We supply tool-changing equipment to builders of robot cells, who fit it to their own machines. Their robots swap grippers and weld guns all shift. Every tool needs its own tool plate: the passive half of the coupling, which stays on the tool and passes air, power and signals. The master half on the robot exists and is fixed.

Two air circuits must hold the tool's pressure while it is parked, or grippers drop their parts. Fitters set a tool, robot and line number, one digit each, by hand on site; the robot reads them through the coupling. Electrical and valve units must come off without unbolting the tool. Parked tools get splashed with coolant.

| Need | Target or limit |
|---|---|
| Payload; stops | 150 kg; 3 g |
| Locking pull | 12,000 N |
| Tilt or twist, dynamic | 2,340 N m |
| Repeat position | 0.02 mm after 500,000 couplings |
| Air, 7 bar | eight plain lines; two held lines, each as open as a 5 mm bore |
| Power, 24 V | two 5 A circuits; CAN bus with 3 A |
| Between faces | 45 mm |
| Overall | 340 × 210 × 80 mm |
| Mass | 4.5 kg |
| Surroundings | 5 to 55 °C |
| Volume; build cost | 400 a year; €900 |
| Tool side | ISO 9409-1-125-6-M10; R3/8 fittings; 7/8 inch connectors, 4-pole power, 5-pole bus |

Master, in mm from its axis and face, z towards the tool:

| Item | Place |
|---|---|
| Six locking balls | 45° contact, 83 circle, z 8.7; nose 75 wide, to z 28 |
| Pins | 14 at (58, 42); 12 at (−58, −42) |
| Ready sensor | sees steel at (58, −42) |
| Plain air | 144 circle: 60, 121, 136, 230, 250, 270, 290, 310° |
| Held air | stems at (87.5, ±11.5), lift 4; seals for 12 mm spigots reaching z −10 |
| 19 probes, 3 N each | 4.2 triangular pitch round (−123.5, −27), z −12.6 |

The designer's answer:

**What the coupling does to the plate**

The master pulls the plate against its own face with 12,000 N. A 150 kg tool stopped at 3 g on its way down pulls with 150 × (3 + 1) × 9.81 = 5,900 N, so a straight pull does not part the faces. Tilt is harder. The coupling face ends 74 mm from the axis at the flats, so the clamp alone holds it shut to 12,000 × 0.074 = 890 N m. Above that the balls carry the load as a rigid stop. At 2,340 N m, tilting about the far flat, they pull with 2,340,000 / (41.5 + 75) = 20,100 N on one side. Twist goes to the two pins, 71.6 mm from the axis: 2,340,000 / (2 × 71.6) = 16,300 N each.

**Aluminium plate, steel where the balls and pins bear**

Each ball presses on its 45° seat with 2,000 / cos 45° = 2,800 N. Aluminium of about 930 MPa hardness would dent until the patch is 3 mm², at every ball. An all-steel plate solves that, but the body is an estimated 1.4 kg in aluminium and would be 1.4 × 7.85 / 2.70 = 4.1 kg in steel, nearly the whole mass limit. So the body is 6061-T6, turned, milled and anodised, with a hardened race, two hardened bushings and a steel sensor target let into it. These lie 0.2 mm under the coupling face, which alone bears on the master's face.

The body is 40 mm thick. The race pocket takes 17.2 mm. The relief for the master's nose runs on to 30 mm, then come a 5 mm lip and the 5 mm ISO recess. Each rim port is threaded 15.5 mm deep, and its thread ends 0.5 mm outside its air passage on the 144 mm circle, which leads to a diameter of 185 mm. Two flats, 150 mm apart, carry the modules.

**Holding a race that is pulled out of its pocket**

The balls pull the race towards the master. Fitted from the tool side against a shoulder, it would need no loaded screws, but an opening wide enough for its 90 mm seat would swallow the 80 mm recess that centres the tooling. It therefore goes in from the coupling side and is held by six M8 screws from the tool face.

The pull acts 10.5 mm inside the screw circle, and the ring pries on its rear edge 6 mm outside it. In plain locking each screw takes up to 2,000 × (1 + 10.5/6) = 5,500 N, well under its 24 kN preload. In full tilt, two screws alone with the same prying would see 27.6 kN each, too much for an 8.8 screw. How far the ring spreads this load to the others is the plate's main open question. The tool must not fall even if it spreads none, so the race screws are class 12.9, which yield at 36.6 × 1.08 = 39.5 kN. Bare heads would press 27,600 / 69 = 400 MPa into the aluminium, far past its yield of about 240 MPa. Hardened washers 16 mm wide bring this down to 27,600 / 137 = 201 MPa, and the preload alone to 24,000 / 137 = 175 MPa. To make room for them, the screws stand midway between the dowel holes and the M10 holes, with 5 mm of wall to either. Above 24 kN on one screw the race would start to lift there, which the tilt test has to watch for. The two need not share evenly, though: at the flats they stand 15° and 45° off the line of pull, so the nearer could take 0.73 × 20,100 × 2.75 = 40.4 kN, past its yield. Before release the ring's spread must be worked out, and more or larger screws drawn if one sees over 24 kN.

The race is 100Cr6 at 58 HRC. Stainless 440C would resist rust better, but the cost aim favours the plainer steel. It is nickel plated except on the seat, outside and threads, which depend on grease.

**Bushings beside a thin wall**

The larger bushing's seat leaves 2.9 mm of wall to the race pocket, and pressing swells it. So the pocket centres the race only over its deepest 4.5 mm and is 0.2 mm wider a side elsewhere. The smaller bushing bears on the aluminium with 16,300 / (17 × 10.7) = 90 MPa. Oblong openings in the tool face let a punch drive both bushings out.

**Tool face and air ports**

In full tilt the worst M10 carries 4 × 2,340 / (6 × 0.125) = 12,500 N, or 215 MPa. Its hole stops 2.3 mm above the race pocket, and two holes end 1.7 mm from an air passage. The tooling's screws may therefore enter 15 mm and no more.

The eight lines run from plain openings, through L-shaped drillings, to Rp3/8 rim ports. R3/8 fittings seal on that thread, so the rim needs no spot faces. The ports stay plugged until a tool is piped.

**Held air in a block of its own**

The master's stems stand 87.5 mm out. An 18 mm chamber there would reach 96.5 mm, past the 92.5 mm rim, so the valves get a milled aluminium block on one flat. Each has a stainless seat with a moulded nitrile seal, a brass poppet and a spring. The tool's own air adds 0.7 × 75 = 53 N to the spring's 9 N, so pressure helps to close it. Three flutes in the poppet give 34 mm², as much as a 6.6 mm bore. Two M4 screws and two dowels hold the block. One outlet has a fitting for 10 mm tube, the other a plug. A parked tool keeps 7 bar behind these valves, which can whip a freed tube or drop a gripper's part on the fitter. So each held line has a bleed valve, screwed into its chamber from the side of the block. With the part propped, the fitter holds its button down until the line is empty, and a spring shuts it again. The button is flush with its rim, so that a knock doesn't open it. Each bleed valve is one more place to test for leaks.

**Signals that come off towards the master**

The probes meet the plate beyond its coupling face, so the signal module hangs 13 mm past it. Bolting the module straight to the flat would put its screws behind its own housing. Instead an adapter stays on the flat, and the module's tongue fits a ledge under it with two M6 screws, reached from the coupling side. The probes press with 19 × 3 = 57 N, 26 mm outside the ledge, which loads the screws with 57 × 26 / 10 = 148 N in all.

Nineteen bought gold-plated contacts sit in an acetal block. Fourteen are wired and five are spare. A harness of 0.5 mm² wires folds back twice in the housing, so the open lid can lie on the bench, and ends in a latched plug. A clip keeps its pull off the solder cups. The board in the lid feeds the two 7/8 inch sockets and carries three bought code switches behind a polycarbonate window. Shift registers, not drawn here, pass the digits to the master.

Housing and lid are milled. A casting die at, say, €20,000 would add €50 to each plate in the first year. Foam gaskets are squeezed by a third, and a groove drains the contact pocket.

**Assembly and service**

Bushings, target and small dowels are pressed into the body, then the race is screwed in, the tooling dowel pressed, the ports plugged and the adapter bolted on. The modules are built aside and added last. Lid, sockets and board come off as one spare at the latched plug.

**Check against the brief**

- Payload at 3 g: 5,900 N against 12,000 N of pull; met in straight pull. With the plate on edge the same stop pulls sideways with 5,900 N, and the clamp keeps the faces shut only with the load's centre within 890 / 5,900 = 0.15 m of them; beyond that they part, which stays open and is to be tested.
- Locking pull: 5,500 N per race screw with prying, against 24 kN of preload; met.
- 2,340 N m: twist puts 90 MPa on the aluminium if both pins share it evenly, which is to be tested. So is tilt, for race screws, seat marking and parting of the faces above 890 N m. Before that, the ring's spread and the gap that the locked balls allow must be worked out, and the gap checked against what the master's air seals and probes bear.
- 0.02 mm after 500,000 couplings: to be tested.
- Air: eight plain and two held lines, 34 mm² against 20 mm²; met in area. Flow past the master's stems, tightness at 7 bar, and whether 9 N closes the seal without air behind it, to be tested.
- Power: both 5 A circuits and the 3 A bus are wired; not yet shown to be met. The contacts and plug are rated 5 A, so there is no margin; their derating at 55 °C must be looked up, and the current shared over the spare contacts and a plug with more ways if it falls short, as all fourteen are taken. Heating at 55 °C is to be tested.
- Between faces: 40 mm against 45 mm; met.
- Overall: 307 × 190 × 70 mm over sockets, fitting, plugs and dowel, within 340 × 210 × 80 mm; met.
- Mass: 3.3 kg budgeted, up to an estimated 3.7 kg from the drawn volumes, against 4.5 kg; met either way, to be weighed.
- 5 to 55 °C: the larger bushing keeps at least 0.009 mm of its press at 55 °C; met for the bushings, with the other presses to be tested. Splash is to be tested, and bare steel on the race needs regular grease.
- Tool side, master's places and hand-set digits: met as drawn, with six M10 on 125 mm, Rp3/8 ports, both sockets and three ten-step switches; reading the digits through the coupling is to be tested.
- Modules off with the tool in place: met, by two screws each; before the air module comes off, the part is propped and both held lines are bled.
- 400 a year: about eight a week, with cut metal and no casting dies; not shown until the machining hours are added up.
- €900: not costed, so open until every part is priced. Milled housings, the 100Cr6 race and bought switches and sockets serve it.

design.py (build123d, millimetres) builds the pieces and their assembly, and ends with product, the parts list, where each made piece names the folder of its shop programs. Its other words: bodies: what moves as one, the first standing still; joins: how the copies of a body hold; joints: a tree, each at 0 in the pose drawn; holds_by: the pair that keeps a setting, or hand, or load; stops: copies that meet at the end of a range; springs: their two ends; cables: drawn only; order: each copy with the way it comes from, and how far; show: about six seconds of the product at work; stands: false if it is held, hung or bolted down; mounted: what a wall, door or bench holds; part_of: the larger machine; yearly: how many are made in a year; spec: the ratings, loads, sizes and flows of such a product; tools: tool points with their payload; tolerances: datums, sizes and fits that matter, by piece. Part 1 of 2:

FILE: design.py
"""Tool plate of a ball-lock robot tool changer, 150 kg class, with a fieldbus module and a self-sealing air module."""
from math import cos, hypot, radians, sin, sqrt

from build123d import *


# ---------------------------------------------------------------- standards
PITCH = {3: 0.5, 4: 0.7, 5: 0.8, 6: 1.0, 8: 1.25, 10: 1.5}
TAP_DRILL = {3: 2.5, 4: 3.3, 5: 4.2, 6: 5.0, 8: 6.8, 10: 8.5}
CLEARANCE = {3: 3.4, 4: 4.5, 5: 5.5, 6: 6.6, 8: 9.0}
CAP_HEAD = {3: (5.5, 2.5), 4: (7, 3), 5: (8.5, 4), 6: (10, 5), 8: (13, 6)}  # ISO 4762: head, key
COUNTERBORE = {4: 7.5, 5: 9.5, 6: 11, 8: 14}
TAP_LEAD = 3  # pitches at a tap's tip that cut no full thread
PIPE_D, PIPE_PITCH, PIPE_DRILL = 16.66, 25.4 / 19, 15
PIPE_THREAD, PIPE_DRILLED = 15.5, 17.6  # behind the tap's lead lies the 11.4 of full thread that the longest R3/8 needs
LEAD = 0.3  # lead-in of small holes
EDGE = 0.5  # lead-in of bores and spigots, and broken edges
CORD, GLAND_DEPTH, GLAND_W = 1.5, 1.2, 2.2  # the O-rings that stand still are squeezed by a fifth
GASKET_T, GASKET_GAP, GASKET_W = 2, 1.35, 2.5  # closed-cell foam, squeezed by a third, so that the window stays flat
REAM_STOCK, REAM_PAST = 0.2, 0.6  # a reamed hole is drilled smaller and deeper
PIN_D, PIN_L, PIN_IN, PIN_ROOM = 4, 12, 6, 7  # locating dowels: so far pressed in, so much room in the mate
DOWEL_TIGHT, DOWEL_SLIP = -0.02, 0.05  # how a hole is reamed that grips its m6 dowel, and one that slips over it
SUNK = 0.2  # race, bushings and target lie so far under the coupling face, which alone bears on the master

# ---------------------------------------------------------------- body: z = 0 is its coupling face
BODY_D, BODY_T, FLAT_X, BODY_EDGE = 185, 40, 75, 0.8
RECESS_D, RECESS_DEPTH, BORE_D, LIP_T = 80, 5, 63, 5  # ISO 9409-1 locating recess
CHAMBER_CONE = 6  # relief for the master's collar and cam
BOLT_CIRCLE, BOLTS, BOLT_M = 125, 6, 10  # ISO 9409-1
BOLT_THREAD, BOLT_DRILLED = 18, 20.5  # a bottoming tap, with 2 pitches of lead, lets the tooling's screws in 15, which is 1.5 d
DOWEL_D, DOWEL_L, DOWEL_IN, DOWEL_ANGLE = 10, 30, 13, 30  # ISO 9409-1; the free hole is H7
VENT_D, VENT_CIRCLE = 2, 70
STEP_R, STEP_DEPTH, STEP_ANGLE, STEP_CORNER = 62.5, 15, 42, 3.5
SLOT_L, SLOT_W = 18, 9
PORT_Z, PORT_ANGLES = 20, (230, 250, 270, 290, 310, 60, 121, 136)
HEX_PORT, PLUG_L, PLUG_OUT = 121, 13, 4
AIR_R, AIR_D, CROSS_D, CROSS_R, CROSS_DROP = 72, 9, 10, 71, 2  # L-shaped passages to the coupling face, behind the ports' threads
RELIEF_R, RELIEF_W, RELIEF_ANGLE, RELIEF_DEPTH = 76, 24, 24, 21  # weight relief under the step

RACE_D, RACE_T, RACE_PLAY = 118, 17, 0.06  # outside and pocket
RACE_BORE, RACE_LEAD, RACE_LIP, SEAT_D = 76, 2, 5, 90  # 45 degree ball seat behind the lip
RACE_CIRCLE, RACE_SCREWS, RACE_ANGLE, RACE_M, RACE_SCREW_L, RACE_SINK = 104, 6, 45, 8, 25, 12
WASHER_BORE, WASHER_D, WASHER_T, WASHER_PLAY = 8.4, 16, 1.6, 0.5  # hardened, under the race screws' heads
RACE_PIN_ANGLE, RACE_PIN_HOLE = 10, 4.3  # clocking dowel
PILOT_H, POCKET_RELIEF = 4.5, 0.2  # the pocket centres the race at its floor, and is wider where the pressed bushings swell its wall

BUSH_AT = [(58, 42), (-58, -42)]  # under the two slots, through which they are driven out
BUSH_SIZES = [(19, 14), (17, 12)]  # outside and bore: unequal, so that the master goes in one way round only
BUSH_L, BUSH_PRESS, BUSH_CLOSE, BUSH_LEAD = 12, 0.04, 0.017, 1.0  # the bore is ground over size by what the press closes it
BUSH_CLEAR, BUSH_CLEAR_DEPTH = 1, 22  # room round the tip of the master's pin
TARGET_AT, TARGET_D, TARGET_T, TARGET_PRESS = (58, -42), 12, 6, 0.04  # ready-to-lock target

# ---------------------------------------------------------------- ledge adapter on flat A
ADAPTER_T, ADAPTER_H, ADAPTER_CORNER, ADAPTER_EDGE = 22.5, 37, 5, 0.8
EAR_T, EAR_Y, EAR_CORNER, NOTCH_Y = 7, 65, 3, (47.5, 56)  # the corner that is cut away for a port
ADAPTER_M, ADAPTER_SCREW_L, ADAPTER_GRIP = 5, 20, 12
ADAPTER_SCREWS = [(y, z) for z in (11, 29) for y in (-24, 24)]
ADAPTER_PINS = [(-12, 11), (12, 11)]
ADAPTER_POCKET = (30, 16, 17, 25)  # weight relief: length, height, depth, centre
LEDGE_W, LEDGE_DEPTH, LEDGE_L, LEDGE_PLAY = 92, 3, 18, 0.2
LEDGE_M, LEDGE_SCREW_L, LEDGE_SINK, LEDGE_X, LEDGE_Y = 6, 20, 6.5, 10, 36

# ---------------------------------------------------------------- signal module: z = 0 is its contact face
MODULE_W, MODULE_H, MODULE_CORNER, MODULE_DROP = 133, 50, 2, 13
HOUSING_L, HOUSING_BACK, HOUSING_BEVEL = 45.5, 4, 6.5
LID_L, LID_WALL, LID_EDGE = 18.5, 9, 1.5
ROOM_Y, ROOM_H, ROOM_R = (-55.5, 61.5), 40, 16  # a box spanner fits round the sockets' nuts
SHELF_Z, SHELF_Y = 13, -6  # the thick floor that carries the contact block
SPIGOT_H, SPIGOT_PLAY = 2, 0.1
LID_M, LID_SCREW_L, LID_SINK = 4, 20, 6.5
LID_SCREWS = [(y, z) for y in (-61.5, 61.5) for z in (5.5, 44.5)] + [(-61.5, 31)]
DRAIN_W, DRAIN_DEPTH = 4, 3
WINDOW_Y, WINDOW_W, WINDOW_H, WINDOW_T, WINDOW_CORNER = 32, 51, 47, 4, 4
WINDOW_M, WINDOW_SCREW_L, WINDOW_PITCH = 3, 8, (43, 40)
OPENING_W, OPENING_H, OPENING_R = 39, 22, 3.5
SMALL_ENGAGED = 5  # full thread of the blind M3 holes in the lid's wall, 1 more than screws and studs take
SOCKET_Y = {4: -9.5, 5: -39.5}  # 7/8-16 UN sockets by their poles: auxiliary power, bus
SOCKET_M, SOCKET_PITCH, SOCKET_PLAY = 20, 1.5, 0.05  # panel thread
SOCKET_FLATS, SOCKET_CORNER, SOCKET_CORE = (8.8, 9.2), 2.5, 15  # two unequal flats key it, and hold it within 1.5 degrees against its nut
SOCKET_AF, SOCKET_FLANGE, SOCKET_D, SOCKET_OUT, SOCKET_PIN_R = 27, 2.5, 24, 8.5, 5.3
LABEL_T, MODULE_LABEL, BLOCK_LABEL = 0.1, (20, 42, 31.5), (18, 26, 31)  # width, height, distance out

BLOCK_AT = (-26, -27)  # contact block in the housing
BLOCK_D, BLOCK_H, BLOCK_PLAY, BLOCK_GROOVE_Z = 26, 10, 0.1, 4
BLOCK_SWELL = 0.12  # its spigot is turned under size by what the pressed contacts swell it
FLANGE_W, FLANGE_L, FLANGE_T, FLANGE_CORNERS = 33, 46, 2, (7, 14)  # its flanks clock the block, and its unequal ends let it in one way round only
BLOCK_M, BLOCK_SCREW_L, BLOCK_SCREWS = 3, 6, [(0, -18), (0, 18)]  # outside the track of the master's seal
CONTACT_PITCH, CONTACT_D, CONTACT_PRESS = 4.2, 2.5, 0.045  # 19 contacts
CONTACT_HEAD_D, CONTACT_HEAD_H, TAIL_D, TAIL_L, CUP_D, CUP_DEPTH = 3.2, 2.6, 2.3, 3, 1.3, 2.5

BOARD_T, BOARD_GAP, STANDOFF_H, STANDOFF_STUD = 1.6, 1, 5, 4
STANDOFFS = [(-24.5, -15), (-24.5, 15), (7, -15), (56.5, 0)]
DIAL_PITCH, DIAL_CASE, DIAL_CASE_H, DIAL_KNOB_H = 12.7, 10, 6, 5
HEADER_AT, HEADER_PITCH, HEADER_WAYS = (8, 13.5), 3, 7  # Micro-Fit 3.0, two rows
HEADER_H, MATED_H = 9.9, 17.6
HOLE_SCREW, HOLE_SOCKET, HOLE_LEAD = 3.2, 2.3, 1.02  # the sockets' 1.6 pins may stray 0.35
BOARD_SCREW_L = 5
WIRE_D, WIRE_BEND = 1.5, 6  # 0.5 mm2 wire
LOOP_Y, LOOP_R = (32, -24), 7.5  # where the harness folds back twice: 150 of it is free, so that the open lid lies on the bench
CLIP_AT, CLIP_M, CLIP_SCREW_L = (14, 11), 5, 8  # a P-clip on the back wall keeps its pull off the solder cups
CLIP_D, CLIP_T, CLIP_W, CLIP_REACH = 6.4, 1.2, 9.5, 10

# ---------------------------------------------------------------- air module on flat B: z = 0 is level with the coupling face
AIR_L, AIR_W, AIR_H = 41, 58, 30
VALVE_X, VALVE_Y, OUTLET_Z = 12.5, (11.5, -11.5), 16.5
AIR_M, AIR_SCREW_L, AIR_SINK = 4, 45, 4.5
AIR_SCREWS, AIR_PINS = [(-24, 7), (24, 7)], [(-24, 22), (24, 22)]
BLEED_M, BLEED_L, BLEED_AF = 5, 4.5, 9  # one bleed valve into each chamber, from the block's sides
FINE_PITCH, THREAD_TIP = 1, 0.7
CAP_D, CAP_T, CAP_PLAY, CAP_KEY, CAP_KEY_DEPTH, CAP_PILOT = 22, 2.5, 0.2, 10, 4.5, 10.2
CAP_M, CAP_L, CAP_POCKET_D, CAP_POCKET_DEPTH = 18, 9, 12.5, 2
INSERT_M, INSERT_AF, INSERT_HEX, NOSE_D, NOSE_L, SEAT_Z, VALVE_BORE = 14, 17, 4, 12, 6, 7, 8.2  # the nose is in the master's seal before the poppet lifts
OUTLET_D, OUTLET_DROP = 8, 2.5
SEAL_D, SEAL_BORE, SEAL_T = 11, 8.6, 1.5  # nitrile, vulcanised into the seat's mouth
BEAD_H, BEAD_FLAT = 0.3, 0.3  # the poppet squeezes the seal by a sixth, and then lies on the steel rim
POPPET_D, POPPET_T, POPPET_PLAY, LOCATOR_D, LOCATOR_H, STEM_D = 12.5, 2, 0.1, 9.6, 2, 5
FLUTES, FLUTE_D, FLUTE_R, FLUTE_END = 3, 6, 4.2, 0.5  # 34 mm2 between the wings that guide it in the seat's bore
WORK_LIFT, LIFT = 4, 5.5  # it is fully open from 2.5; the master lifts it 4, which leaves 1.5 to its stop
SPRING_D, SPRING_WIRE, SPRING_COILS, SPRING_FREE = 12, 1.0, 3.5, 19  # 9 N shut, 17 N open, and 1.5 off solid at the stop
FITTING_L, FITTING_D, TUBE_D = 16.5, 17.5, 10

# ---------------------------------------------------------------- worked out
FACE_Z = MODULE_DROP  # the coupling face above the floor
TOP_Z = FACE_Z + BODY_T
RACE_SEAT, BUSH_SEAT, TARGET_SEAT = RACE_T + SUNK, BUSH_L + SUNK, TARGET_T + SUNK
HOUSING_X = -FLAT_X - ADAPTER_T
SEAM_X = HOUSING_X - HOUSING_L
FRONT_X = SEAM_X - LID_L
BOARD_X = FRONT_X + LID_WALL + STANDOFF_H
MID_Z = MODULE_H / 2
TONGUE_H = MODULE_DROP + LEDGE_DEPTH
ROOM_W, ROOM_MID = ROOM_Y[1] - ROOM_Y[0], sum(ROOM_Y) / 2
ROOM_TOP = MID_Z + ROOM_H / 2
BLOCK_SEAT = DRAIN_DEPTH + FLANGE_T
CROSS_Z = PORT_Z - CROSS_DROP
CAP_NECK, INSERT_NECK = CAP_M - 1.6, INSERT_M - 1.6  # thread reliefs, which carry the O-rings
CAP_TAPPED = CAP_L - THREAD_TIP + TAP_LEAD * FINE_PITCH
SPRING_Z = SEAT_Z + POPPET_T
SPRING_L = AIR_H - CAP_L + CAP_POCKET_DEPTH - SPRING_Z
STEM_L = SPRING_L - LIFT
GUIDE_L = SEAT_Z + INSERT_HEX + NOSE_L
DIALS = [(WINDOW_Y + k * DIAL_PITCH, 0) for k in (1, 0, -1)]
DIAL_PINS = [(u, v) for v in (-3.81, 3.81) for u in (-2.54, 0, 2.54)]
HEADER_PINS = [((k - (HEADER_WAYS - 1) / 2) * HEADER_PITCH, v * HEADER_PITCH / 2) for v in (1, -1) for k in range(HEADER_WAYS)]
HEADER_PEGS = [(u * (HEADER_WAYS + 1) / 2 * HEADER_PITCH, -2.44) for u in (-1, 1)]  # they key the header to the board
WINDOW_SCREWS = [(u * WINDOW_PITCH[0] / 2, v * WINDOW_PITCH[1] / 2) for u in (-1, 1) for v in (-1, 1)]
CONTACTS = [(row * CONTACT_PITCH * sqrt(3) / 2, (k - (4 - abs(row)) / 2) * CONTACT_PITCH) for row in range(-2, 3) for k in range(5 - abs(row))]
UP = (Align.CENTER, Align.CENTER, Align.MIN)
DOWN = (Align.CENTER, Align.CENTER, Align.MAX)


def polar(r, angle):
    return r * cos(radians(angle)), r * sin(radians(angle))


def socket_pins(poles):
    return [polar(SOCKET_PIN_R, 90 + (k + 0.5) * 360 / poles) for k in range(poles)]


def facing(way, x, y=0, z=0):
    """A place whose z axis looks along +x or -x."""
    return Location(Plane((x, y, z), x_dir=(0, way, 0), z_dir=(way, 0, 0)))


def under(x, y, z=0):
    """A place whose z axis looks down."""
    return Location((x, y, z), (180, 0, 0))


def on_rim(angle, out=0, z=PORT_Z):
    """A port's mouth, with its z axis looking outward."""
    return Location(Plane((*polar(BODY_D / 2 + out, angle), z), x_dir=(*polar(1, angle + 90), 0), z_dir=(*polar(1, angle), 0)))


def bleed_mouth(way):
    """A bleed valve's place on the air block's side, with its z axis looking outward along +y or -y."""
    return Location(Plane((VALVE_X, way * AIR_W / 2, OUTLET_Z - OUTLET_DROP), x_dir=(1, 0, 0), z_dir=(0, way, 0)))


def led_hole(d, depth, lead=LEAD):
    CounterSinkHole(d / 2, d / 2 + lead, depth, 90)


def tapped_hole(m, thread, drilled):
    led_hole(m, thread)
    Hole(TAP_DRILL[m] / 2, drilled)


def reamed_hole(d, depth, fit=0):
    led_hole(d + fit, depth)
    Hole((d - REAM_STOCK) / 2, depth + REAM_PAST)


def blind_depths(m, engaged):
    """How deep a blind hole is tapped and drilled for a screw that goes so far in."""
    return engaged + TAP_LEAD * PITCH[m], engaged + (TAP_LEAD + 2) * PITCH[m]


def pipe_port():
    led_hole(PIPE_D, PIPE_THREAD, EDGE)
    Hole(PIPE_DRILL / 2, PIPE_DRILLED)


def half_section(points):
    """The half section of a turned piece, from (radius, z) corners."""
    with BuildSketch(Plane.XZ) as section:
        Polygon(*points, align=None)
    return section.sketch


def room_outline(grow=0):
    """The module's room, seen from the plate."""
    with BuildSketch() as outline:
        with Locations((ROOM_MID, MID_Z)):
            RectangleRounded(ROOM_W + 2 * grow, ROOM_H + 2 * grow, ROOM_R + grow)
    return outline.sketch


def flange_corners(play=0):
    """The contact block's pocket, or its flange within that: x, y and the corner's radius."""
    x, y = FLANGE_W / 2 - play, FLANGE_L / 2 - play
    return [(u * x, v * y, FLANGE_CORNERS[v > 0] - play) for u, v in ((-1, -1), (1, -1), (1, 1), (-1, 1))]


def rounded_outline(corners):
    with BuildSketch() as outline:
        Polygon(*[corner[:2] for corner in corners], align=None)
        for x, y, radius in corners:
            if radius:
                fillet(outline.vertices().sort_by_distance((x, y, 0))[0], radius)
    return outline.sketch


def socket_section(grow=0):
    """A socket's panel thread between its two flats."""
    upper, lower = SOCKET_FLATS
    with BuildSketch() as section:
        Circle(SOCKET_M / 2 + grow)
        with Locations((0, (upper - lower) / 2)):
            Rectangle(2 * SOCKET_M, upper + lower + 2 * grow, mode=Mode.INTERSECT)
        fillet(section.vertices().group_by(Axis.Y)[0] + section.vertices().group_by(Axis.Y)[-1], SOCKET_CORNER + grow)
    return section.sketch


# ================================================================ the plate
def make_body():
    r, seat, roof = BODY_D / 2, SEAT_D / 2, BODY_T - RECESS_DEPTH - LIP_T
    floor, mouth, pilot = BODY_T - RECESS_DEPTH, RACE_D / 2 + POCKET_RELIEF, RACE_SEAT - PILOT_H
    with BuildPart() as body:
        with BuildSketch():
            Circle(r)
            Rectangle(2 * FLAT_X, 2 * BODY_D, mode=Mode.INTERSECT)
        extrude(amount=BODY_T)
        chamfer(body.edges().group_by(Axis.Z)[0] + body.edges().group_by(Axis.Z)[-1], BODY_EDGE)
        # race pocket, chamber, bore and recess
        revolve(half_section([
            (0, 0), (mouth + EDGE, 0), (mouth, EDGE), (mouth, pilot - EDGE), (RACE_D / 2, pilot), (RACE_D / 2, RACE_SEAT), (seat, RACE_SEAT),
            (seat, roof - CHAMBER_CONE), (seat - CHAMBER_CONE, roof), (BORE_D / 2, roof),
            (BORE_D / 2, floor - EDGE), (BORE_D / 2 + EDGE, floor), (RECESS_D / 2, floor),
            (RECESS_D / 2, BODY_T - EDGE), (RECESS_D / 2 + EDGE, BODY_T), (0, BODY_T)]), Axis.Z, mode=Mode.SUBTRACT)
        # step in the far rim; its inside corners are round
        with BuildSketch(Plane.XY.offset(BODY_T)) as step:
            Polygon((0, 0), polar(BODY_D, 90 - STEP_ANGLE / 2), polar(BODY_D, 90 + STEP_ANGLE / 2), align=None)
            Circle(STEP_R, mode=Mode.SUBTRACT)
            fillet(step.vertices().sort_by(Axis.Y)[:2], STEP_CORNER)
        extrude(amount=-STEP_DEPTH, mode=Mode.SUBTRACT)
        # tool face
        with Locations((0, 0, BODY_T)):
            with PolarLocations(BOLT_CIRCLE / 2, BOLTS):
                tapped_hole(BOLT_M, BOLT_THREAD, BOLT_DRILLED)
            with Locations(polar(BOLT_CIRCLE / 2, DOWEL_ANGLE)):
                reamed_hole(DOWEL_D, DOWEL_IN, DOWEL_TIGHT)
            with Locations(polar(BOLT_CIRCLE / 2, DOWEL_ANGLE + 180)):
                reamed_hole(DOWEL_D, DOWEL_IN)
            with PolarLocations(RACE_CIRCLE / 2, RACE_SCREWS, RACE_ANGLE):
                led_hole(WASHER_D + WASHER_PLAY, RACE_SINK)
                Hole(CLEARANCE[RACE_M] / 2, BODY_T - RACE_T + 1)
            with PolarLocations(VENT_CIRCLE / 2, BOLTS):
                Hole(VENT_D / 2, RECESS_DEPTH + LIP_T + 1)
        with BuildSketch(Plane.XY.offset(BODY_T)):
            with Locations(*BUSH_AT):
                SlotOverall(SLOT_L, SLOT_W)
        extrude(amount=BUSH_L - BODY_T, mode=Mode.SUBTRACT)
        # coupling face
        for at, (d, bore) in zip(BUSH_AT, BUSH_SIZES):
            with Locations(under(*at)):
                led_hole(d, BUSH_SEAT, EDGE)
                Hole((bore + BUSH_CLEAR) / 2, BUSH_CLEAR_DEPTH)
        with Locations(under(*TARGET_AT)):
            led_hole(TARGET_D, TARGET_SEAT)
        with Locations(under(*polar(RACE_CIRCLE / 2, RACE_PIN_ANGLE), RACE_SEAT)):
            reamed_hole(PIN_D, PIN_IN, DOWEL_TIGHT)
        with Locations(*[under(*polar(AIR_R, a)) for a in PORT_ANGLES]):
            led_hole(AIR_D, CROSS_Z)
        with BuildSketch():
            with BuildLine(mode=Mode.PRIVATE):
                spine = CenterArc((0, 0), RELIEF_R, 90 - RELIEF_ANGLE / 2, RELIEF_ANGLE)
            SlotArc(spine, RELIEF_W)
        extrude(amount=RELIEF_DEPTH, mode=Mode.SUBTRACT)
        # rim ports
        with Locations(*[on_rim(a) for a in PORT_ANGLES]):
            pipe_port()
        with Locations(*[on_rim(a, z=CROSS_Z) for a in PORT_ANGLES]):
            Hole(CROSS_D / 2, r - CROSS_R)
        # module holes in the flats
        with Locations(*[facing(-1, -FLAT_X, *at) for at in ADAPTER_SCREWS]):
            tapped_hole(ADAPTER_M, *blind_depths(ADAPTER_M, ADAPTER_SCREW_L - ADAPTER_GRIP))
        with Locations(*[facing(1, FLAT_X, *at) for at in AIR_SCREWS]):
            tapped_hole(AIR_M, *blind_depths(AIR_M, AIR_SCREW_L - AIR_L + AIR_SINK))
        with Locations(*[facing(-1, -FLAT_X, *at) for at in ADAPTER_PINS], *[facing(1, FLAT_X, *at) for at in AIR_PINS]):
            reamed_hole(PIN_D, PIN_IN, DOWEL_TIGHT)
    return body.part


def make_locking_race():
    r, bore, seat = (RACE_D - RACE_PLAY) / 2, RACE_BORE / 2, SEAT_D / 2
    with BuildPart() as race:
        revolve(half_section([
            (bore + RACE_LEAD, 0), (r - EDGE, 0), (r, EDGE), (r, RACE_T - 2 * EDGE), (r - 2 * EDGE, RACE_T),
            (seat, RACE_T), (seat, RACE_LIP + seat - bore), (bore, RACE_LIP), (bore, RACE_LEAD)]), Axis.Z)
        with Locations((0, 0, RACE_T)):
            with PolarLocations(RACE_CIRCLE / 2, RACE_SCREWS, RACE_ANGLE):
                led_hole(RACE_M, RACE_T)
            with PolarLocations(RACE_CIRCLE / 2, 1, RACE_PIN_ANGLE):
                led_hole(RACE_PIN_HOLE, PIN_ROOM)
    return race.part


def plain_bushing(seat_d, pin_d):
    r, bore = (seat_d + BUSH_PRESS) / 2, (pin_d + BUSH_CLOSE) / 2
    with BuildPart() as bushing:
        revolve(half_section([
            (bore + BUSH_LEAD, 0), (r - LEAD, 0), (r, LEAD), (r, BUSH_L - 2 * EDGE), (r - EDGE, BUSH_L),
            (bore, BUSH_L), (bore, BUSH_LEAD)]), Axis.Z)
    return bushing.part


def make_alignment_bushing():
    return plain_bushing(*BUSH_SIZES[0])


def make_key_bushing():
    return plain_bushing(*BUSH_SIZES[1])


def make_sensor_target():
    with BuildPart() as target:
        Cylinder((TARGET_D + TARGET_PRESS) / 2, TARGET_T, align=UP)
        chamfer(target.edges().filter_by(GeomType.CIRCLE).sort_by(Axis.Z)[-1], EDGE)
    return target.part


# ================================================================ the signal module
def adapter_corners():
    """The adapter in plan: x, y and the corner's radius."""
    ear = EAR_T - ADAPTER_T
    return [(0, -MODULE_W / 2, ADAPTER_CORNER), (0, NOTCH_Y[0], 0), (ear, NOTCH_Y[1], ADAPTER_CORNER + EDGE),
            (ear, EAR_Y, EAR_CORNER), (-ADAPTER_T, EAR_Y, 0), (-ADAPTER_T, -MODULE_W / 2, 0)]


def make_adapter():
    length, height, depth, centre = ADAPTER_POCKET
    with BuildPart() as adapter:
        extrude(rounded_outline(adapter_corners()), amount=ADAPTER_H)
        chamfer(adapter.edges().group_by(Axis.Z)[-1], ADAPTER_EDGE)
        # the ledge that takes the housing's tongue
        with BuildSketch(Plane.YZ):
            half = LEDGE_W / 2
            Polygon((-half - EDGE, 0), (half + EDGE, 0), (half, EDGE), (half, LEDGE_DEPTH), (-half, LEDGE_DEPTH), (-half, EDGE), align=None)
        extrude(amount=-ADAPTER_T, mode=Mode.SUBTRACT)
        with Locations(*[under(LEDGE_X - ADAPTER_T, y, LEDGE_DEPTH) for y in (-LEDGE_Y, LEDGE_Y)]):
            tapped_hole(LEDGE_M, *blind_depths(LEDGE_M, LEDGE_SCREW_L + LEDGE_SINK - TONGUE_H))
        with Locations(*[facing(-1, -ADAPTER_T, *at) for at in ADAPTER_SCREWS]):
            led_hole(COUNTERBORE[ADAPTER_M], ADAPTER_T - ADAPTER_GRIP)
            Hole(CLEARANCE[ADAPTER_M] / 2, ADAPTER_T)
        with Locations(*[facing(1, 0, *at) for at in ADAPTER_PINS]):
            reamed_hole(PIN_D, PIN_ROOM, DOWEL_SLIP)
        with BuildSketch(Plane.YZ.offset(-ADAPTER_T)):
            with Locations((0, centre)):
                RectangleRounded(length, height, ADAPTER_CORNER + EDGE)
        extrude(amount=depth, mode=Mode.SUBTRACT)
    return adapter.part


def make_module_housing():
    tongue = (LEDGE_W - LEDGE_PLAY) / 2
    with BuildPart() as housing:
        with BuildSketch(Plane.YZ):
            with Locations((0, MID_Z)):
                RectangleRounded(MODULE_W, MODULE_H, MODULE_CORNER)
        extrude(amount=-HOUSING_L)
        with BuildSketch(Plane.XZ):
            Polygon((-HOUSING_BEVEL, 0), (0, 0), (0, HOUSING_BEVEL), align=None)
        extrude(amount=MODULE_W, both=True, mode=Mode.SUBTRACT)
        # tongue for the ledge
        with BuildSketch(Plane.YZ.offset(-HOUSING_BEVEL)) as section:
            Rectangle(2 * tongue, TONGUE_H, align=(Align.CENTER, Align.MIN))
            chamfer(section.vertices().group_by(Axis.Y)[-1], EDGE)
        extrude(amount=HOUSING_BEVEL + LEDGE_L)
        with Locations(*[under(LEDGE_X, y) for y in (-LEDGE_Y, LEDGE_Y)]):
            led_hole(COUNTERBORE[LEDGE_M], LEDGE_SINK)
            Hole(CLEARANCE[LEDGE_M] / 2, TONGUE_H)
        # spigot for the lid and the room
        with BuildSketch(Plane.YZ.offset(-HOUSING_L)):
            add(room_outline(GASKET_W - SPIGOT_PLAY))
        extrude(amount=-SPIGOT_H)
        chamfer(housing.edges().group_by(Axis.X)[0], LEAD)
        with BuildSketch(Plane.YZ.offset(-HOUSING_L)):
            add(room_outline())
        extrude(amount=-SPIGOT_H, mode=Mode.SUBTRACT)
        with BuildSketch(Plane.YZ.offset(-HOUSING_BACK)):
            with Locations((ROOM_MID, (SHELF_Z + ROOM_TOP) / 2)):
                SlotOverall(ROOM_W, ROOM_TOP - SHELF_Z)
            with Locations(((SHELF_Y + ROOM_Y[1]) / 2, MID_Z)):
                RectangleRounded(ROOM_Y[1] - SHELF_Y, ROOM_H, ROOM_R)
        extrude(amount=-HOUSING_L, mode=Mode.SUBTRACT)
        with Locations(*[facing(-1, -HOUSING_L, *at) for at in LID_SCREWS]):
            tapped_hole(LID_M, *blind_depths(LID_M, LID_SCREW_L - LID_L + LID_SINK))
        with Locations(facing(-1, -HOUSING_BACK, *CLIP_AT)):
            tapped_hole(CLIP_M, *blind_depths(CLIP_M, CLIP_SCREW_L - 2 * CLIP_T))
        # seat of the contact block
        with BuildSketch(Plane.XY.shift_origin((*BLOCK_AT, 0))):
            add(rounded_outline(flange_corners()))
        extrude(amount=BLOCK_SEAT, mode=Mode.SUBTRACT)
        chamfer(housing.faces().sort_by(Axis.Z)[0].inner_wires().sort_by(SortBy.LENGTH)[-1].edges(), EDGE)
        with Locations(under(*BLOCK_AT, BLOCK_SEAT)):
            led_hole(BLOCK_D, SHELF_Z - BLOCK_SEAT + 1, EDGE)
            with Locations(*BLOCK_SCREWS):
                tapped_hole(BLOCK_M, *blind_depths(BLOCK_M, BLOCK_SCREW_L - FLANGE_T))
        # drain from the contact pocket to the end
        with Locations((*BLOCK_AT, 0)):
            Box(DRAIN_W, MODULE_W / 2, DRAIN_DEPTH, align=(Align.CENTER, Align.MAX, Align.MIN), mode=Mode.SUBTRACT)
    return housing.part


def make_module_lid():
    with BuildPart() as lid:
        with BuildSketch(Plane.YZ):
            with Locations((0, MID_Z)):
                RectangleRounded(MODULE_W, MODULE_H, MODULE_CORNER)
        extrude(amount=-LID_L)
        fillet(lid.edges().group_by(Axis.X)[0], LID_EDGE)
        chamfer(lid.edges().group_by(Axis.X)[-1], LEAD)
        # rebate for the spigot and the gasket, and the room
        with BuildSketch(Plane.YZ):
            add(room_outline(GASKET_W))
        extrude(amount=-SPIGOT_H - GASKET_GAP, mode=Mode.SUBTRACT)
        with BuildSketch(Plane.YZ):
            add(room_outline())
        extrude(amount=LID_WALL - LID_L, mode=Mode.SUBTRACT)
        # opening over the dials, with its gasket's recess
        with BuildSketch(Plane.YZ):
            with Locations((WINDOW_Y, MID_Z)):
                RectangleRounded(OPENING_W, OPENING_H, OPENING_R)
        extrude(amount=-LID_L, mode=Mode.SUBTRACT)
        with BuildSketch(Plane.YZ.offset(-LID_L)):
            with Locations((WINDOW_Y, MID_Z)):
                RectangleRounded(OPENING_W + 2 * GASKET_W, OPENING_H + 2 * GASKET_W, OPENING_R + GASKET_W)
        extrude(amount=GASKET_GAP, mode=Mode.SUBTRACT)
        # panel holes, whose flats clock the sockets
        with BuildSketch(Plane.YZ):
            with Locations(*[(y, MID_Z) for y in SOCKET_Y.values()]):
                add(socket_section(SOCKET_PLAY))
        extrude(amount=-LID_L, mode=Mode.SUBTRACT)
        with Locations(*[facing(-1, -LID_L, *at) for at in LID_SCREWS]):
            CounterBoreHole(CLEARANCE[LID_M] / 2, COUNTERBORE[LID_M] / 2, LID_SINK, LID_L)
        with Locations(*[facing(-1, -LID_L, WINDOW_Y + u, MID_Z + v) for u, v in WINDOW_SCREWS],
                       *[facing(1, LID_WALL - LID_L, u, MID_Z + v) for u, v in STANDOFFS]):
            tapped_hole(WINDOW_M, *blind_depths(WINDOW_M, SMALL_ENGAGED))
    return lid.part


def make_lid_gasket():
    with BuildPart() as gasket:
        with BuildSketch():
            RectangleRounded(ROOM_W + 2 * GASKET_W, ROOM_H + 2 * GASKET_W, ROOM_R + GASKET_W)
            RectangleRounded(ROOM_W, ROOM_H, ROOM_R, mode=Mode.SUBTRACT)
        extrude(amount=GASKET_T)
    return gasket.part


def make_window_gasket():
    with BuildPart() as gasket:
        with BuildSketch():
            RectangleRounded(OPENING_W + 2 * GASKET_W, OPENING_H + 2 * GASKET_W, OPENING_R + GASKET_W)
            RectangleRounded(OPENING_W, OPENING_H, OPENING_R, mode=Mode.SUBTRACT)
        extrude(amount=GASKET_T)
    return gasket.part


def make_window():
    with BuildPart() as window:
        with BuildSketch():
            RectangleRounded(WINDOW_W, WINDOW_H, WINDOW_CORNER)
        extrude(amount=WINDOW_T)
        chamfer(window.edges().group_by(Axis.Z)[-1], EDGE)
        with Locations(*WINDOW_SCREWS):
            Hole(CLEARANCE[WINDOW_M] / 2)
    return window.part


def make_contact_block():
    r, root = (BLOCK_D - BLOCK_PLAY - BLOCK_SWELL) / 2, BLOCK_D / 2 - GLAND_DEPTH
    with BuildPart() as block:
        extrude(rounded_outline(flange_corners(BLOCK_PLAY)), amount=FLANGE_T)
        chamfer(block.edges().group_by(Axis.Z)[-1], LEAD)
        revolve(half_section([
            (0, 0), (r, 0), (r, BLOCK_GROOVE_Z), (root, BLOCK_GROOVE_Z), (root, BLOCK_GROOVE_Z + GLAND_W), (r, BLOCK_GROOVE_Z + GLAND_W),
            (r, BLOCK_H - EDGE), (r - EDGE, BLOCK_H), (0, BLOCK_H)]), Axis.Z)
        with Locations(*CONTACTS):
            Hole(CONTACT_D / 2)
        with Locations(*BLOCK_SCREWS):
            Hole(CLEARANCE[BLOCK_M] / 2)
    return block.part


def make_board():
    with BuildPart() as board:
        with BuildSketch():
            with Locations((ROOM_MID, 0)):
                RectangleRounded(ROOM_W - 2 * BOARD_GAP, ROOM_H - 2 * BOARD_GAP, ROOM_R - BOARD_GAP)
            with Locations(*STANDOFFS):
                Circle(HOLE_SCREW / 2, mode=Mode.SUBTRACT)
            with Locations(*[(y + u, v) for poles, y in SOCKET_Y.items() for u, v in socket_pins(poles)]):
                Circle(HOLE_SOCKET / 2, mode=Mode.SUBTRACT)
            with Locations(*DIALS), Locations(*DIAL_PINS):
                Circle(HOLE_LEAD / 2, mode=Mode.SUBTRACT)
            with Locations(HEADER_AT), Locations(*HEADER_PINS, *HEADER_PEGS):
                Circle(HOLE_LEAD / 2, mode=Mode.SUBTRACT)
        extrude(amount=BOARD_T)
    return board.part


# ================================================================ the air module
def make_air_block():
    with BuildPart() as block:
        Box(AIR_L, AIR_W, AIR_H, align=(Align.MIN, Align.CENTER, Align.MIN))
        chamfer(block.edges().filter_by(Axis.Z), EDGE)
        chamfer(block.edges().group_by(Axis.Z)[0] + block.edges().group_by(Axis.Z)[-1], EDGE)
        # valve chambers
        with Locations(*[(VALVE_X, y, AIR_H) for y in VALVE_Y]):
            Hole(CAP_D / 2, CAP_T)
            Hole(CAP_M / 2, CAP_TAPPED)
            Hole((CAP_M - FINE_PITCH) / 2, AIR_H - SEAT_Z)
            Hole(INSERT_M / 2, AIR_H)
        with Locations(*[(VALVE_X, y, AIR_H - CAP_T) for y in VALVE_Y]):
            led_hole(CAP_NECK + 2 * GLAND_DEPTH, GLAND_W)
        with Locations(*[under(VALVE_X, y) for y in VALVE_Y]):
            led_hole(INSERT_NECK + 2 * GLAND_DEPTH, GLAND_W)
        # outlets
        with Locations(*[facing(1, AIR_L, y, OUTLET_Z) for y in VALVE_Y]):
            pipe_port()
        with Locations(*[facing(1, AIR_L, y, OUTLET_Z - OUTLET_DROP) for y in VALVE_Y]):
            Hole(OUTLET_D / 2, AIR_L - VALVE_X)
        # bleed holes into the chambers
        with Locations(bleed_mouth(1), bleed_mouth(-1)):
            tapped_hole(BLEED_M, blind_depths(BLEED_M, BLEED_L)[0], AIR_W / 2 - VALVE_Y[0])
        # fastening
        with Locations(*[facing(1, AIR_L, *at) for at in AIR_SCREWS]):
            CounterBoreHole(CLEARANCE[AIR_M] / 2, COUNTERBORE[AIR_M] / 2, AIR_SINK, AIR_L)
        with Locations(*[facing(-1, 0, *at) for at in AIR_PINS]):
            reamed_hole(PIN_D, PIN_ROOM, DOWEL_SLIP)
    return block.part


def make_valve_cap():
    """z = 0 is its outer face."""
    head, thread, neck, tip = (CAP_D - CAP_PLAY) / 2, CAP_M / 2, CAP_NECK / 2, THREAD_TIP
    pocket, floor = CAP_POCKET_D / 2, CAP_POCKET_DEPTH - CAP_L  # it seats the spring, and its floor stops the poppet
    with BuildPart() as cap:
        revolve(half_section([
            (0, 0), (0, floor), (pocket, floor), (pocket, LEAD - CAP_L), (pocket + LEAD, -CAP_L), (thread - tip, -CAP_L), (thread, tip - CAP_L),
            (thread, -CAP_T - GLAND_W), (neck, -CAP_T - GLAND_W), (neck, -CAP_T), (head, -CAP_T), (head, -LEAD), (head - LEAD, 0)]), Axis.Z)
        with BuildSketch():
            RegularPolygon(CAP_KEY / 2, 6, major_radius=False)
        extrude(amount=-CAP_KEY_DEPTH, mode=Mode.SUBTRACT)
        Hole(CAP_PILOT / 2, CAP_KEY_DEPTH + EDGE)
    return cap.part


def make_valve_seat():
    """z = 0 is the face that bears on the block."""
    thread, neck, nose, bore, tip = INSERT_M / 2, INSERT_NECK / 2, NOSE_D / 2, VALVE_BORE / 2, THREAD_TIP
    end = -INSERT_HEX - NOSE_L
    with BuildPart() as seat:
        revolve(half_section([
            (bore, end), (nose - EDGE, end), (nose, end + EDGE), (nose, -INSERT_HEX), (neck, 0), (neck, GLAND_W), (thread, GLAND_W),
            (thread, SEAT_Z - tip), (thread - tip, SEAT_Z), (SEAL_D / 2, SEAT_Z), (SEAL_D / 2, SEAT_Z - SEAL_T), (bore, SEAT_Z - SEAL_T)]), Axis.Z)
        with BuildSketch():
            RegularPolygon(INSERT_AF / 2, 6, major_radius=False)
            Circle(bore, mode=Mode.SUBTRACT)
        extrude(amount=-INSERT_HEX)
    return seat.part


def make_valve_seal():
    """It lies as the seat does, with its bead not yet squeezed."""
    inner, outer, floor = SEAL_BORE / 2, SEAL_D / 2, SEAT_Z - SEAL_T
    crest, top = (inner + outer) / 2, SEAT_Z + BEAD_H
    with BuildPart() as seal:
        revolve(half_section([
            (inner, floor), (outer, floor), (outer, SEAT_Z), (crest + BEAD_FLAT / 2 + BEAD_H, SEAT_Z), (crest + BEAD_FLAT / 2, top),
            (crest - BEAD_FLAT / 2, top), (inner, top - (crest - BEAD_FLAT / 2 - inner))]), Axis.Z)
    return seal.part


def make_poppet():
    """z = 0 is the flat face that closes on the seal."""
    head, guide, locator, stem = POPPET_D / 2, (VALVE_BORE - POPPET_PLAY) / 2, LOCATOR_D / 2, STEM_D / 2
    step, top = POPPET_T + LOCATOR_H, POPPET_T + STEM_L
    with BuildPart() as poppet:
        revolve(half_section([
            (0, -GUIDE_L), (guide - EDGE, -GUIDE_L), (guide, EDGE - GUIDE_L), (guide, 0), (head, 0), (head, POPPET_T), (locator, POPPET_T),
            (locator, step - EDGE), (locator - EDGE, step), (stem, step), (stem, top - LEAD), (stem - LEAD, top), (0, top)]), Axis.Z)
        with BuildSketch(Plane.XY.offset(-FLUTE_END)):
            with PolarLocations(FLUTE_R, FLUTES):
                Circle(FLUTE_D / 2)
        extrude(amount=-GUIDE_L, mode=Mode.SUBTRACT)
    return poppet.part


def make_valve_spring():
    with BuildPart() as spring:
        Cylinder(SPRING_D / 2, SPRING_L, align=UP)
        Hole(SPRING_D / 2 - SPRING_WIRE)
    return spring.part


# ================================================================ bought parts
def hex_socket(key, z, depth):
    with BuildSketch(Plane.XY.offset(z)) as socket:
        RegularPolygon(key / 2, 6, major_radius=False)
    extrude(socket.sketch, amount=-depth, mode=Mode.SUBTRACT)


def make_cap_screw(m, length):
    head, key = CAP_HEAD[m]
    tip = min(0.12 * m, 0.6)
    with BuildPart() as screw:
        revolve(half_section([(0, -length), (m / 2 - tip, -length), (m / 2, tip - length), (m / 2, 0), (head / 2, 0),
                              (head / 2, 0.9 * m), (0.45 * head, m), (0, m)]), Axis.Z)
        hex_socket(key, m, 0.55 * m)
    return screw.part


def make_button_screw(m, length):
    """ISO 7380."""
    head, height, tip = 0.95 * m, 0.55 * m, 0.12 * m
    with BuildPart() as screw:
        revolve(half_section([(0, -length), (m / 2 - tip, -length), (m / 2, tip - length), (m / 2, 0), (head, 0), (head, 0.15 * height),
                              (0.91 * head, 0.4 * height), (0.4 * head, height), (0, height)]), Axis.Z)
        hex_socket(0.6 * m, height, 0.6 * height)
    return screw.part


def make_race_washer():
    with BuildPart() as washer:
        Cylinder(WASHER_D / 2, WASHER_T, align=UP)
        Hole(WASHER_BORE / 2)
    return washer.part


def make_contact():
    # the barbs on its shank are not drawn
    head, r, tail = CONTACT_HEAD_D / 2, (CONTACT_D + CONTACT_PRESS) / 2, TAIL_D / 2
    with BuildPart() as contact:
        revolve(half_section([
            (0, -CONTACT_HEAD_H), (head - LEAD, -CONTACT_HEAD_H), (head, LEAD - CONTACT_HEAD_H), (head, 0), (r, 0),
            (r, BLOCK_H - EDGE), (tail, BLOCK_H), (tail, BLOCK_H + TAIL_L), (0, BLOCK_H + TAIL_L)]), Axis.Z)
        with Locations((0, 0, BLOCK_H + TAIL_L)):
            Hole(CUP_D / 2, CUP_DEPTH)
    return contact.part


def make_harness_clip():
    """Its screw stands at the origin, and its loop lies along x."""
    r = CLIP_D / 2 + CLIP_T
    with BuildPart() as clip:
        with BuildSketch():
            Circle(CLIP_W / 2)
            Rectangle(CLIP_W, CLIP_REACH, align=(Align.CENTER, Align.MIN))
            Circle(CLEARANCE[CLIP_M] / 2, mode=Mode.SUBTRACT)
        extrude(amount=2 * CLIP_T)
        with Locations(Location((0, CLIP_REACH, r), (0, 90, 0))):
            Cylinder(r, CLIP_W)
            Hole(CLIP_D / 2)
    return clip.part


def make_dowel(d, length):
    with BuildPart() as dowel:
        Cylinder(d / 2, length, align=UP)
        chamfer(dowel.edges().filter_by(GeomType.CIRCLE), d / 10)
    return dowel.part


def make_o_ring(bore):
    with BuildPart() as ring:
        Torus((bore + CORD) / 2, CORD / 2)
    return ring.part


def make_socket_plug():
    with BuildPart() as plug:
        Cylinder(PIPE_D / 2, PLUG_L, align=DOWN)
        chamfer(plug.edges().filter_by(GeomType.CIRCLE), 1)
        hex_socket(8, 0, 7)
    return plug.part


def make_hex_plug():
    """z = 0 is the underside of its head."""
    with BuildPart() as plug:
        with BuildSketch():
            RegularPolygon(19 / 2, 6, major_radius=False)
        extrude(amount=7)
        revolve(half_section([(9.5, 7), (12, 5.5), (12, 7)]), Axis.Z, mode=Mode.SUBTRACT)
        Cylinder(PIPE_D / 2, PLUG_L, align=DOWN)
        chamfer(plug.edges().filter_by(GeomType.CIRCLE).sort_by(Axis.Z)[0], 1)
    return plug.part


def make_bleed_valve():
    """z = 0 is the face that seals on the block. Its button is flush with the rim."""
    r = BLEED_M / 2
    with BuildPart() as valve:
        with BuildSketch():
            RegularPolygon(BLEED_AF / 2, 6, major_radius=False)
        extrude(amount=3)
        revolve(half_section([(0, -BLEED_L), (r - 0.5, -BLEED_L), (r, 0.5 - BLEED_L), (r, 0), (4.2, 0), (4.2, 8),
                              (3.2, 8), (3.2, 7.5), (2.9, 7.5), (2.9, 8), (0, 8)]), Axis.Z)
    return valve.part


def make_fitting_body():
    """z = 0 is the port's mouth."""
    r, tube = FITTING_D / 2, TUBE_D / 2
    with BuildPart() as fitting:
        revolve(half_section([(4, -9), (PIPE_D / 2 - 1, -9), (PIPE_D / 2, -8), (PIPE_D / 2, 2), (r, 2), (r, FITTING_L - 1), (r - 1, FITTING_L),
                              (tube + 1.5, FITTING_L), (tube + 1.5, FITTING_L - 4), (tube + 2.2, FITTING_L - 4), (tube + 2.2, FITTING_L - 6),
                              (tube, FITTING_L - 6), (tube, 0), (4, 0)]), Axis.Z)
        with BuildSketch(Plane.XY.offset(2)):
            RegularPolygon(19 / 2, 6, major_radius=False)
            Circle(tube, mode=Mode.SUBTRACT)
        extrude(amount=7)
    return fitting.part


def make_fitting_collar():
    """z = 0 is the end of the fitting's body."""
    r, tube = FITTING_D / 2, TUBE_D / 2
    with BuildPart() as collar:
        revolve(half_section([(tube, -5), (tube + 2.1, -5), (tube + 2.1, -4), (tube + 1.5, -4), (tube + 1.5, 1.2),
                              (r, 1.2), (r, 2.7), (r - 0.5, 3.2), (tube + 0.5, 3.2), (tube, 2.7)]), Axis.Z)
    return collar.part


def make_socket_shell():
    """z = 0 is the panel's face. The mouth has the 7/8-16 UN thread of ANSI/B93.55M."""
    r, back = SOCKET_D / 2, -LID_WALL - STANDOFF_H + 1
    with BuildPart() as shell:
        with BuildSketch():
            RegularPolygon(SOCKET_AF / 2, 6, major_radius=False, rotation=30)
        extrude(amount=SOCKET_FLANGE)
        Cylinder(r, SOCKET_OUT, align=UP)
        chamfer(shell.edges().group_by(Axis.Z)[-1], EDGE)
        extrude(socket_section(), amount=back)
        chamfer(shell.edges().group_by(Axis.Z)[0], EDGE)
        revolve(half_section([(10.5, 0), (10.5 + GLAND_W, 0), (10.5 + GLAND_W, GLAND_DEPTH), (10.5, GLAND_DEPTH)]), Axis.Z, mode=Mode.SUBTRACT)
        with Locations((0, 0, SOCKET_OUT)):
            CounterBoreHole(SOCKET_CORE / 2, 22.2 / 2, SOCKET_OUT - 2, SOCKET_OUT - back)
    return shell.part


def make_socket_insert(poles):
    back, face = -LID_WALL - STANDOFF_H, SOCKET_OUT + 1
    with BuildPart() as insert:
        revolve(half_section([(0, back), (SOCKET_CORE / 2, back), (SOCKET_CORE / 2, 2), (9.3, 2), (9.3, face - EDGE), (9.3 - EDGE, face), (0, face)]), Axis.Z)
        with Locations((0, 9.3, face)):
            Box(2.4, 3, 7, align=DOWN, mode=Mode.SUBTRACT)  # keyway
        with Locations(*[(u, v, face) for u, v in socket_pins(poles)]):
            Hole(1.25, 8)
        with Locations(*[(u, v, back) for u, v in socket_pins(poles)]):
            Cylinder(0.8, BOARD_T + 1.5, align=DOWN)
    return insert.part


def make_socket_nut():
    with BuildPart() as nut:
        with BuildSketch():
            RegularPolygon(24 / 2, 6, major_radius=False, rotation=30)
            Circle(SOCKET_M / 2, mode=Mode.SUBTRACT)
        extrude(amount=3)
    return nut.part


def make_standoff():
    with BuildPart() as standoff:
        with BuildSketch():
            RegularPolygon(5.5 / 2, 6, major_radius=False)
        extrude(amount=STANDOFF_H)
        Cylinder(1.5, STANDOFF_STUD, align=DOWN)
        with Locations((0, 0, STANDOFF_H)):
            Hole(1.5, STANDOFF_H - 0.8)
    return standoff.part


def make_switch_case():
    with BuildPart() as case:
        Box(DIAL_CASE, DIAL_CASE, DIAL_CASE_H, align=UP)
        with Locations((0, 0, DIAL_CASE_H)):
            Hole(2, 4)
            with PolarLocations(4.1, 10, 90):
                Box(1.2, 0.4, 0.2, align=DOWN, mode=Mode.SUBTRACT)  # ten ticks
        with Locations(*DIAL_PINS):
            Cylinder(0.35, BOARD_T + 1.5, align=DOWN)
    return case.part


def make_switch_knob():
    with BuildPart() as knob:
        Cylinder(3.2, DIAL_KNOB_H, align=UP)
        Cylinder(1.97, 3.8, align=DOWN)
        with Locations((0, -2, DIAL_KNOB_H)):
            Box(1, 6, 1.5, align=(Align.CENTER, Align.MIN, Align.MAX), mode=Mode.SUBTRACT)  # pointer and driver slot
    return knob.part


def make_header():
    span = HEADER_PITCH * HEADER_WAYS
    with BuildPart() as header:
        Box(span + 4, 7.4, HEADER_H, align=UP)
        with Locations((0, 0, HEADER_H)):
            Box(span, 6, 7, align=DOWN, mode=Mode.SUBTRACT)
        with BuildSketch(Plane.YZ):
            Polygon((-3.7, 9), (-4.5, 7), (-3.7, 7), align=None)  # latch ramp
        extrude(amount=1.5, both=True)
        with Locations(*HEADER_PINS, *HEADER_PEGS):
            Cylinder(0.4, BOARD_T + 1.5, align=DOWN)
    return header.part


def make_harness_plug():
    span = HEADER_PITCH * HEADER_WAYS
    with BuildPart() as plug:
        with Locations((0, 0, HEADER_H)):
            Box(span + 0.8, 6.9, MATED_H - HEADER_H, align=UP)
            Box(span - 0.1, 5.9, 6.9, align=DOWN)
        with BuildSketch(Plane.YZ):
            Polygon((-3, 16.5), (-5.6, 16.5), (-5.6, 5), (-4.6, 5), (-3.9, 6.95), (-4.6, 6.95), (-4.6, 15), (-3, 15), align=None)  # latch
        extrude(amount=2, both=True)
        with Locations(*[(u, v, MATED_H) for u, v in HEADER_PINS]):
            Hole(1, 4)
    return plug.part


def make_label(width, height, _):
    with BuildPart() as label:
        with BuildSketch():
            RectangleRounded(width, height, 1)
        extrude(amount=LABEL_T)
    return label.part

# ================================================================ the assembly
PLATE = Pos(0, 0, FACE_Z)
INSET = Pos(0, 0, FACE_Z + SUNK)
AIR = Pos(FLAT_X, 0, FACE_Z)
VALVES = [AIR * Pos(VALVE_X, y) for y in VALVE_Y]
BLOCK = Pos(HOUSING_X + BLOCK_AT[0], BLOCK_AT[1], DRAIN_DEPTH)
SOCKETS = {poles: facing(-1, FRONT_X, y, MID_Z) for poles, y in SOCKET_Y.items()}
HEADER = facing(1, BOARD_X + BOARD_T, HEADER_AT[0], MID_Z + HEADER_AT[1])
CLIP = facing(-1, HOUSING_X - HOUSING_BACK, *CLIP_AT)
RACE_SCREW_AT = [polar(RACE_CIRCLE / 2, RACE_ANGLE + k * 360 / RACE_SCREWS) for k in range(RACE_SCREWS)]
SOCKET_PORTS = [a for a in PORT_ANGLES if a != HEX_PORT]

if __name__ == "__main__":
    pin, plug, contact, shell, nut = make_dowel(PIN_D, PIN_L), make_socket_plug(), make_contact(), make_socket_shell(), make_socket_nut()
    standoff, case, knob = make_standoff(), make_switch_case(), make_switch_knob()
    cap, seat, seal, poppet, spring = make_valve_cap(), make_valve_seat(), make_valve_seal(), make_poppet(), make_valve_spring()
    assembly = Compound(children=[
        PLATE * make_body(),  # Body-1
        INSET * make_locking_race(),  # Locking race-1
        *[Pos(*at, TOP_Z - RACE_SINK) * make_race_washer() for at in RACE_SCREW_AT],  # Race washer
        *[Pos(*at, TOP_Z - RACE_SINK + WASHER_T) * make_cap_screw(RACE_M, RACE_SCREW_L) for at in RACE_SCREW_AT],  # Race screw
        INSET * Pos(*BUSH_AT[0]) * make_alignment_bushing(),  # Alignment bushing-1
        INSET * Pos(*BUSH_AT[1]) * make_key_bushing(),  # Key bushing-1
        INSET * Pos(*TARGET_AT) * make_sensor_target(),  # Sensor target-1
        Pos(*polar(BOLT_CIRCLE / 2, DOWEL_ANGLE), TOP_Z - DOWEL_IN) * make_dowel(DOWEL_D, DOWEL_L),  # Tooling dowel-1
        PLATE * under(*polar(RACE_CIRCLE / 2, RACE_PIN_ANGLE), RACE_SEAT + PIN_IN) * pin,  # Locating pin-1
        *[PLATE * facing(-1, PIN_IN - FLAT_X, *at) * pin for at in ADAPTER_PINS],  # Locating pin
        *[PLATE * facing(1, FLAT_X - PIN_IN, *at) * pin for at in AIR_PINS],  # Locating pin
        *[PLATE * on_rim(a, PLUG_OUT) * plug for a in SOCKET_PORTS],  # Port plug
        PLATE * on_rim(HEX_PORT, PLUG_OUT) * make_hex_plug(),  # Hexagon plug-1
        Pos(-FLAT_X, 0, FACE_Z) * make_adapter(),  # Adapter-1
        *[PLATE * facing(-1, -FLAT_X - ADAPTER_GRIP, *at) * make_cap_screw(ADAPTER_M, ADAPTER_SCREW_L) for at in ADAPTER_SCREWS],  # Adapter screw
        Pos(HOUSING_X, 0, 0) * make_module_housing(),  # Module housing-1
        *[under(HOUSING_X + LEDGE_X, y, LEDGE_SINK) * make_cap_screw(LEDGE_M, LEDGE_SCREW_L) for y in (-LEDGE_Y, LEDGE_Y)],  # Ledge screw
        BLOCK * make_contact_block(),  # Contact block-1
        BLOCK * Pos(0, 0, BLOCK_GROOVE_Z + GLAND_W / 2) * make_o_ring(23),  # Block O-ring-1
        *[BLOCK * Pos(*at) * contact for at in CONTACTS],  # Contact
        *[BLOCK * under(*at) * make_button_screw(BLOCK_M, BLOCK_SCREW_L) for at in BLOCK_SCREWS],  # Block screw
        CLIP * make_harness_clip(),  # Harness clip-1
        CLIP * Pos(0, 0, 2 * CLIP_T) * make_button_screw(CLIP_M, CLIP_SCREW_L),  # Clip screw-1
        Pos(SEAM_X, 0, 0) * make_module_lid(),  # Module lid-1
        facing(1, SEAM_X - SPIGOT_H - GASKET_GAP, ROOM_MID, MID_Z) * make_lid_gasket(),  # Lid gasket-1
        *[facing(-1, FRONT_X + LID_SINK, *at) * make_cap_screw(LID_M, LID_SCREW_L) for at in LID_SCREWS],  # Lid screw
        facing(-1, FRONT_X + GASKET_GAP, WINDOW_Y, MID_Z) * make_window_gasket(),  # Window gasket-1
        facing(-1, FRONT_X, WINDOW_Y, MID_Z) * make_window(),  # Window-1
        *[facing(-1, FRONT_X - WINDOW_T, WINDOW_Y + u, MID_Z + v) * make_cap_screw(WINDOW_M, WINDOW_SCREW_L) for u, v in WINDOW_SCREWS],  # Window screw
        SOCKETS[4] * shell,  # Power socket shell-1
        SOCKETS[4] * make_socket_insert(4),  # Power socket insert-1
        SOCKETS[5] * shell,  # Bus socket shell-1
        SOCKETS[5] * make_socket_insert(5),  # Bus socket insert-1
        *[at * Pos(0, 0, GLAND_DEPTH / 2) * make_o_ring(21.5) for at in SOCKETS.values()],  # Socket O-ring
        *[facing(1, FRONT_X + LID_WALL, y, MID_Z) * nut for y in SOCKET_Y.values()],  # Socket nut
        *[facing(1, FRONT_X + LID_WALL, u, MID_Z + v) * standoff for u, v in STANDOFFS],  # Standoff
        facing(1, BOARD_X, 0, MID_Z) * make_board(),  # Board-1
        *[facing(1, BOARD_X + BOARD_T, u, MID_Z + v) * make_button_screw(WINDOW_M, BOARD_SCREW_L) for u, v in STANDOFFS],  # Board screw
        *[facing(-1, BOARD_X, u, MID_Z + v) * case for u, v in DIALS],  # Switch case
        *[facing(-1, BOARD_X - DIAL_CASE_H, u, MID_Z + v) * knob for u, v in DIALS],  # Switch knob
        HEADER * make_header(),  # Header-1
        HEADER * make_harness_plug(),  # Harness plug-1
        Location(Plane((HOUSING_X - MODULE_LABEL[2], -MODULE_W / 2, MID_Z + 1), (1, 0, 0), (0, -1, 0))) * make_label(*MODULE_LABEL),  # Module label-1
        AIR * make_air_block(),  # Air block-1
        *[AIR * facing(1, AIR_L - AIR_SINK, *at) * make_cap_screw(AIR_M, AIR_SCREW_L) for at in AIR_SCREWS],  # Air block screw
        *[at * seat for at in VALVES],  # Valve seat
        *[at * seal for at in VALVES],  # Valve seal
        *[at * Pos(0, 0, GLAND_W / 2) * make_o_ring(12) for at in VALVES],  # Seat O-ring
        *[at * Pos(0, 0, SEAT_Z) * poppet for at in VALVES],  # Poppet
        *[at * Pos(0, 0, SPRING_Z) * spring for at in VALVES],  # Valve spring
        *[at * Pos(0, 0, AIR_H) * cap for at in VALVES],  # Valve cap
        *[at * Pos(0, 0, AIR_H - CAP_T - GLAND_W / 2) * make_o_ring(16) for at in VALVES],  # Cap O-ring
        *[AIR * bleed_mouth(way) * make_bleed_valve() for way in (1, -1)],  # Bleed valve
        AIR * facing(1, AIR_L, VALVE_Y[0], OUTLET_Z) * make_fitting_body(),  # Fitting body-1
        AIR * facing(1, AIR_L + FITTING_L, VALVE_Y[0], OUTLET_Z) * make_fitting_collar(),  # Fitting collar-1
        AIR * facing(1, AIR_L + PLUG_OUT, VALVE_Y[1], OUTLET_Z) * plug,  # Port plug-8
        AIR * Location(Plane((BLOCK_LABEL[2], -AIR_W / 2, AIR_H / 2), (1, 0, 0), (0, -1, 0))) * make_label(*BLOCK_LABEL),  # Block label-1
    ])


def copies(name, count, first=1):
    return [f"{name}-{k}" for k in range(first, first + count)]


def made(name, material, finish, **more):
    return {name: {"folder": name.lower().replace(" ", "_"), "material": material, "finish": finish, **more}}


def thread(male, d, pitch, start, end):
    return {"male": male, "d": d, "pitch": pitch, "from": list(start), "to": list(end)}


def pipe_thread(start, end):
    return [thread(True, PIPE_D, PIPE_PITCH, (0, 0, start), (0, 0, end))]


def put(names, way=None, travel=40, **more):
    names = [names] if isinstance(names, str) else names
    return {"put": names, **({"from": list(way), "travel": travel} if way else {}), **more}


def ringed(group, part, ring, way, *more):
    """A part with its O-ring stretched on, built aside."""
    return {"group": group, "steps": [put(part), put(ring, way, 25), *more]}
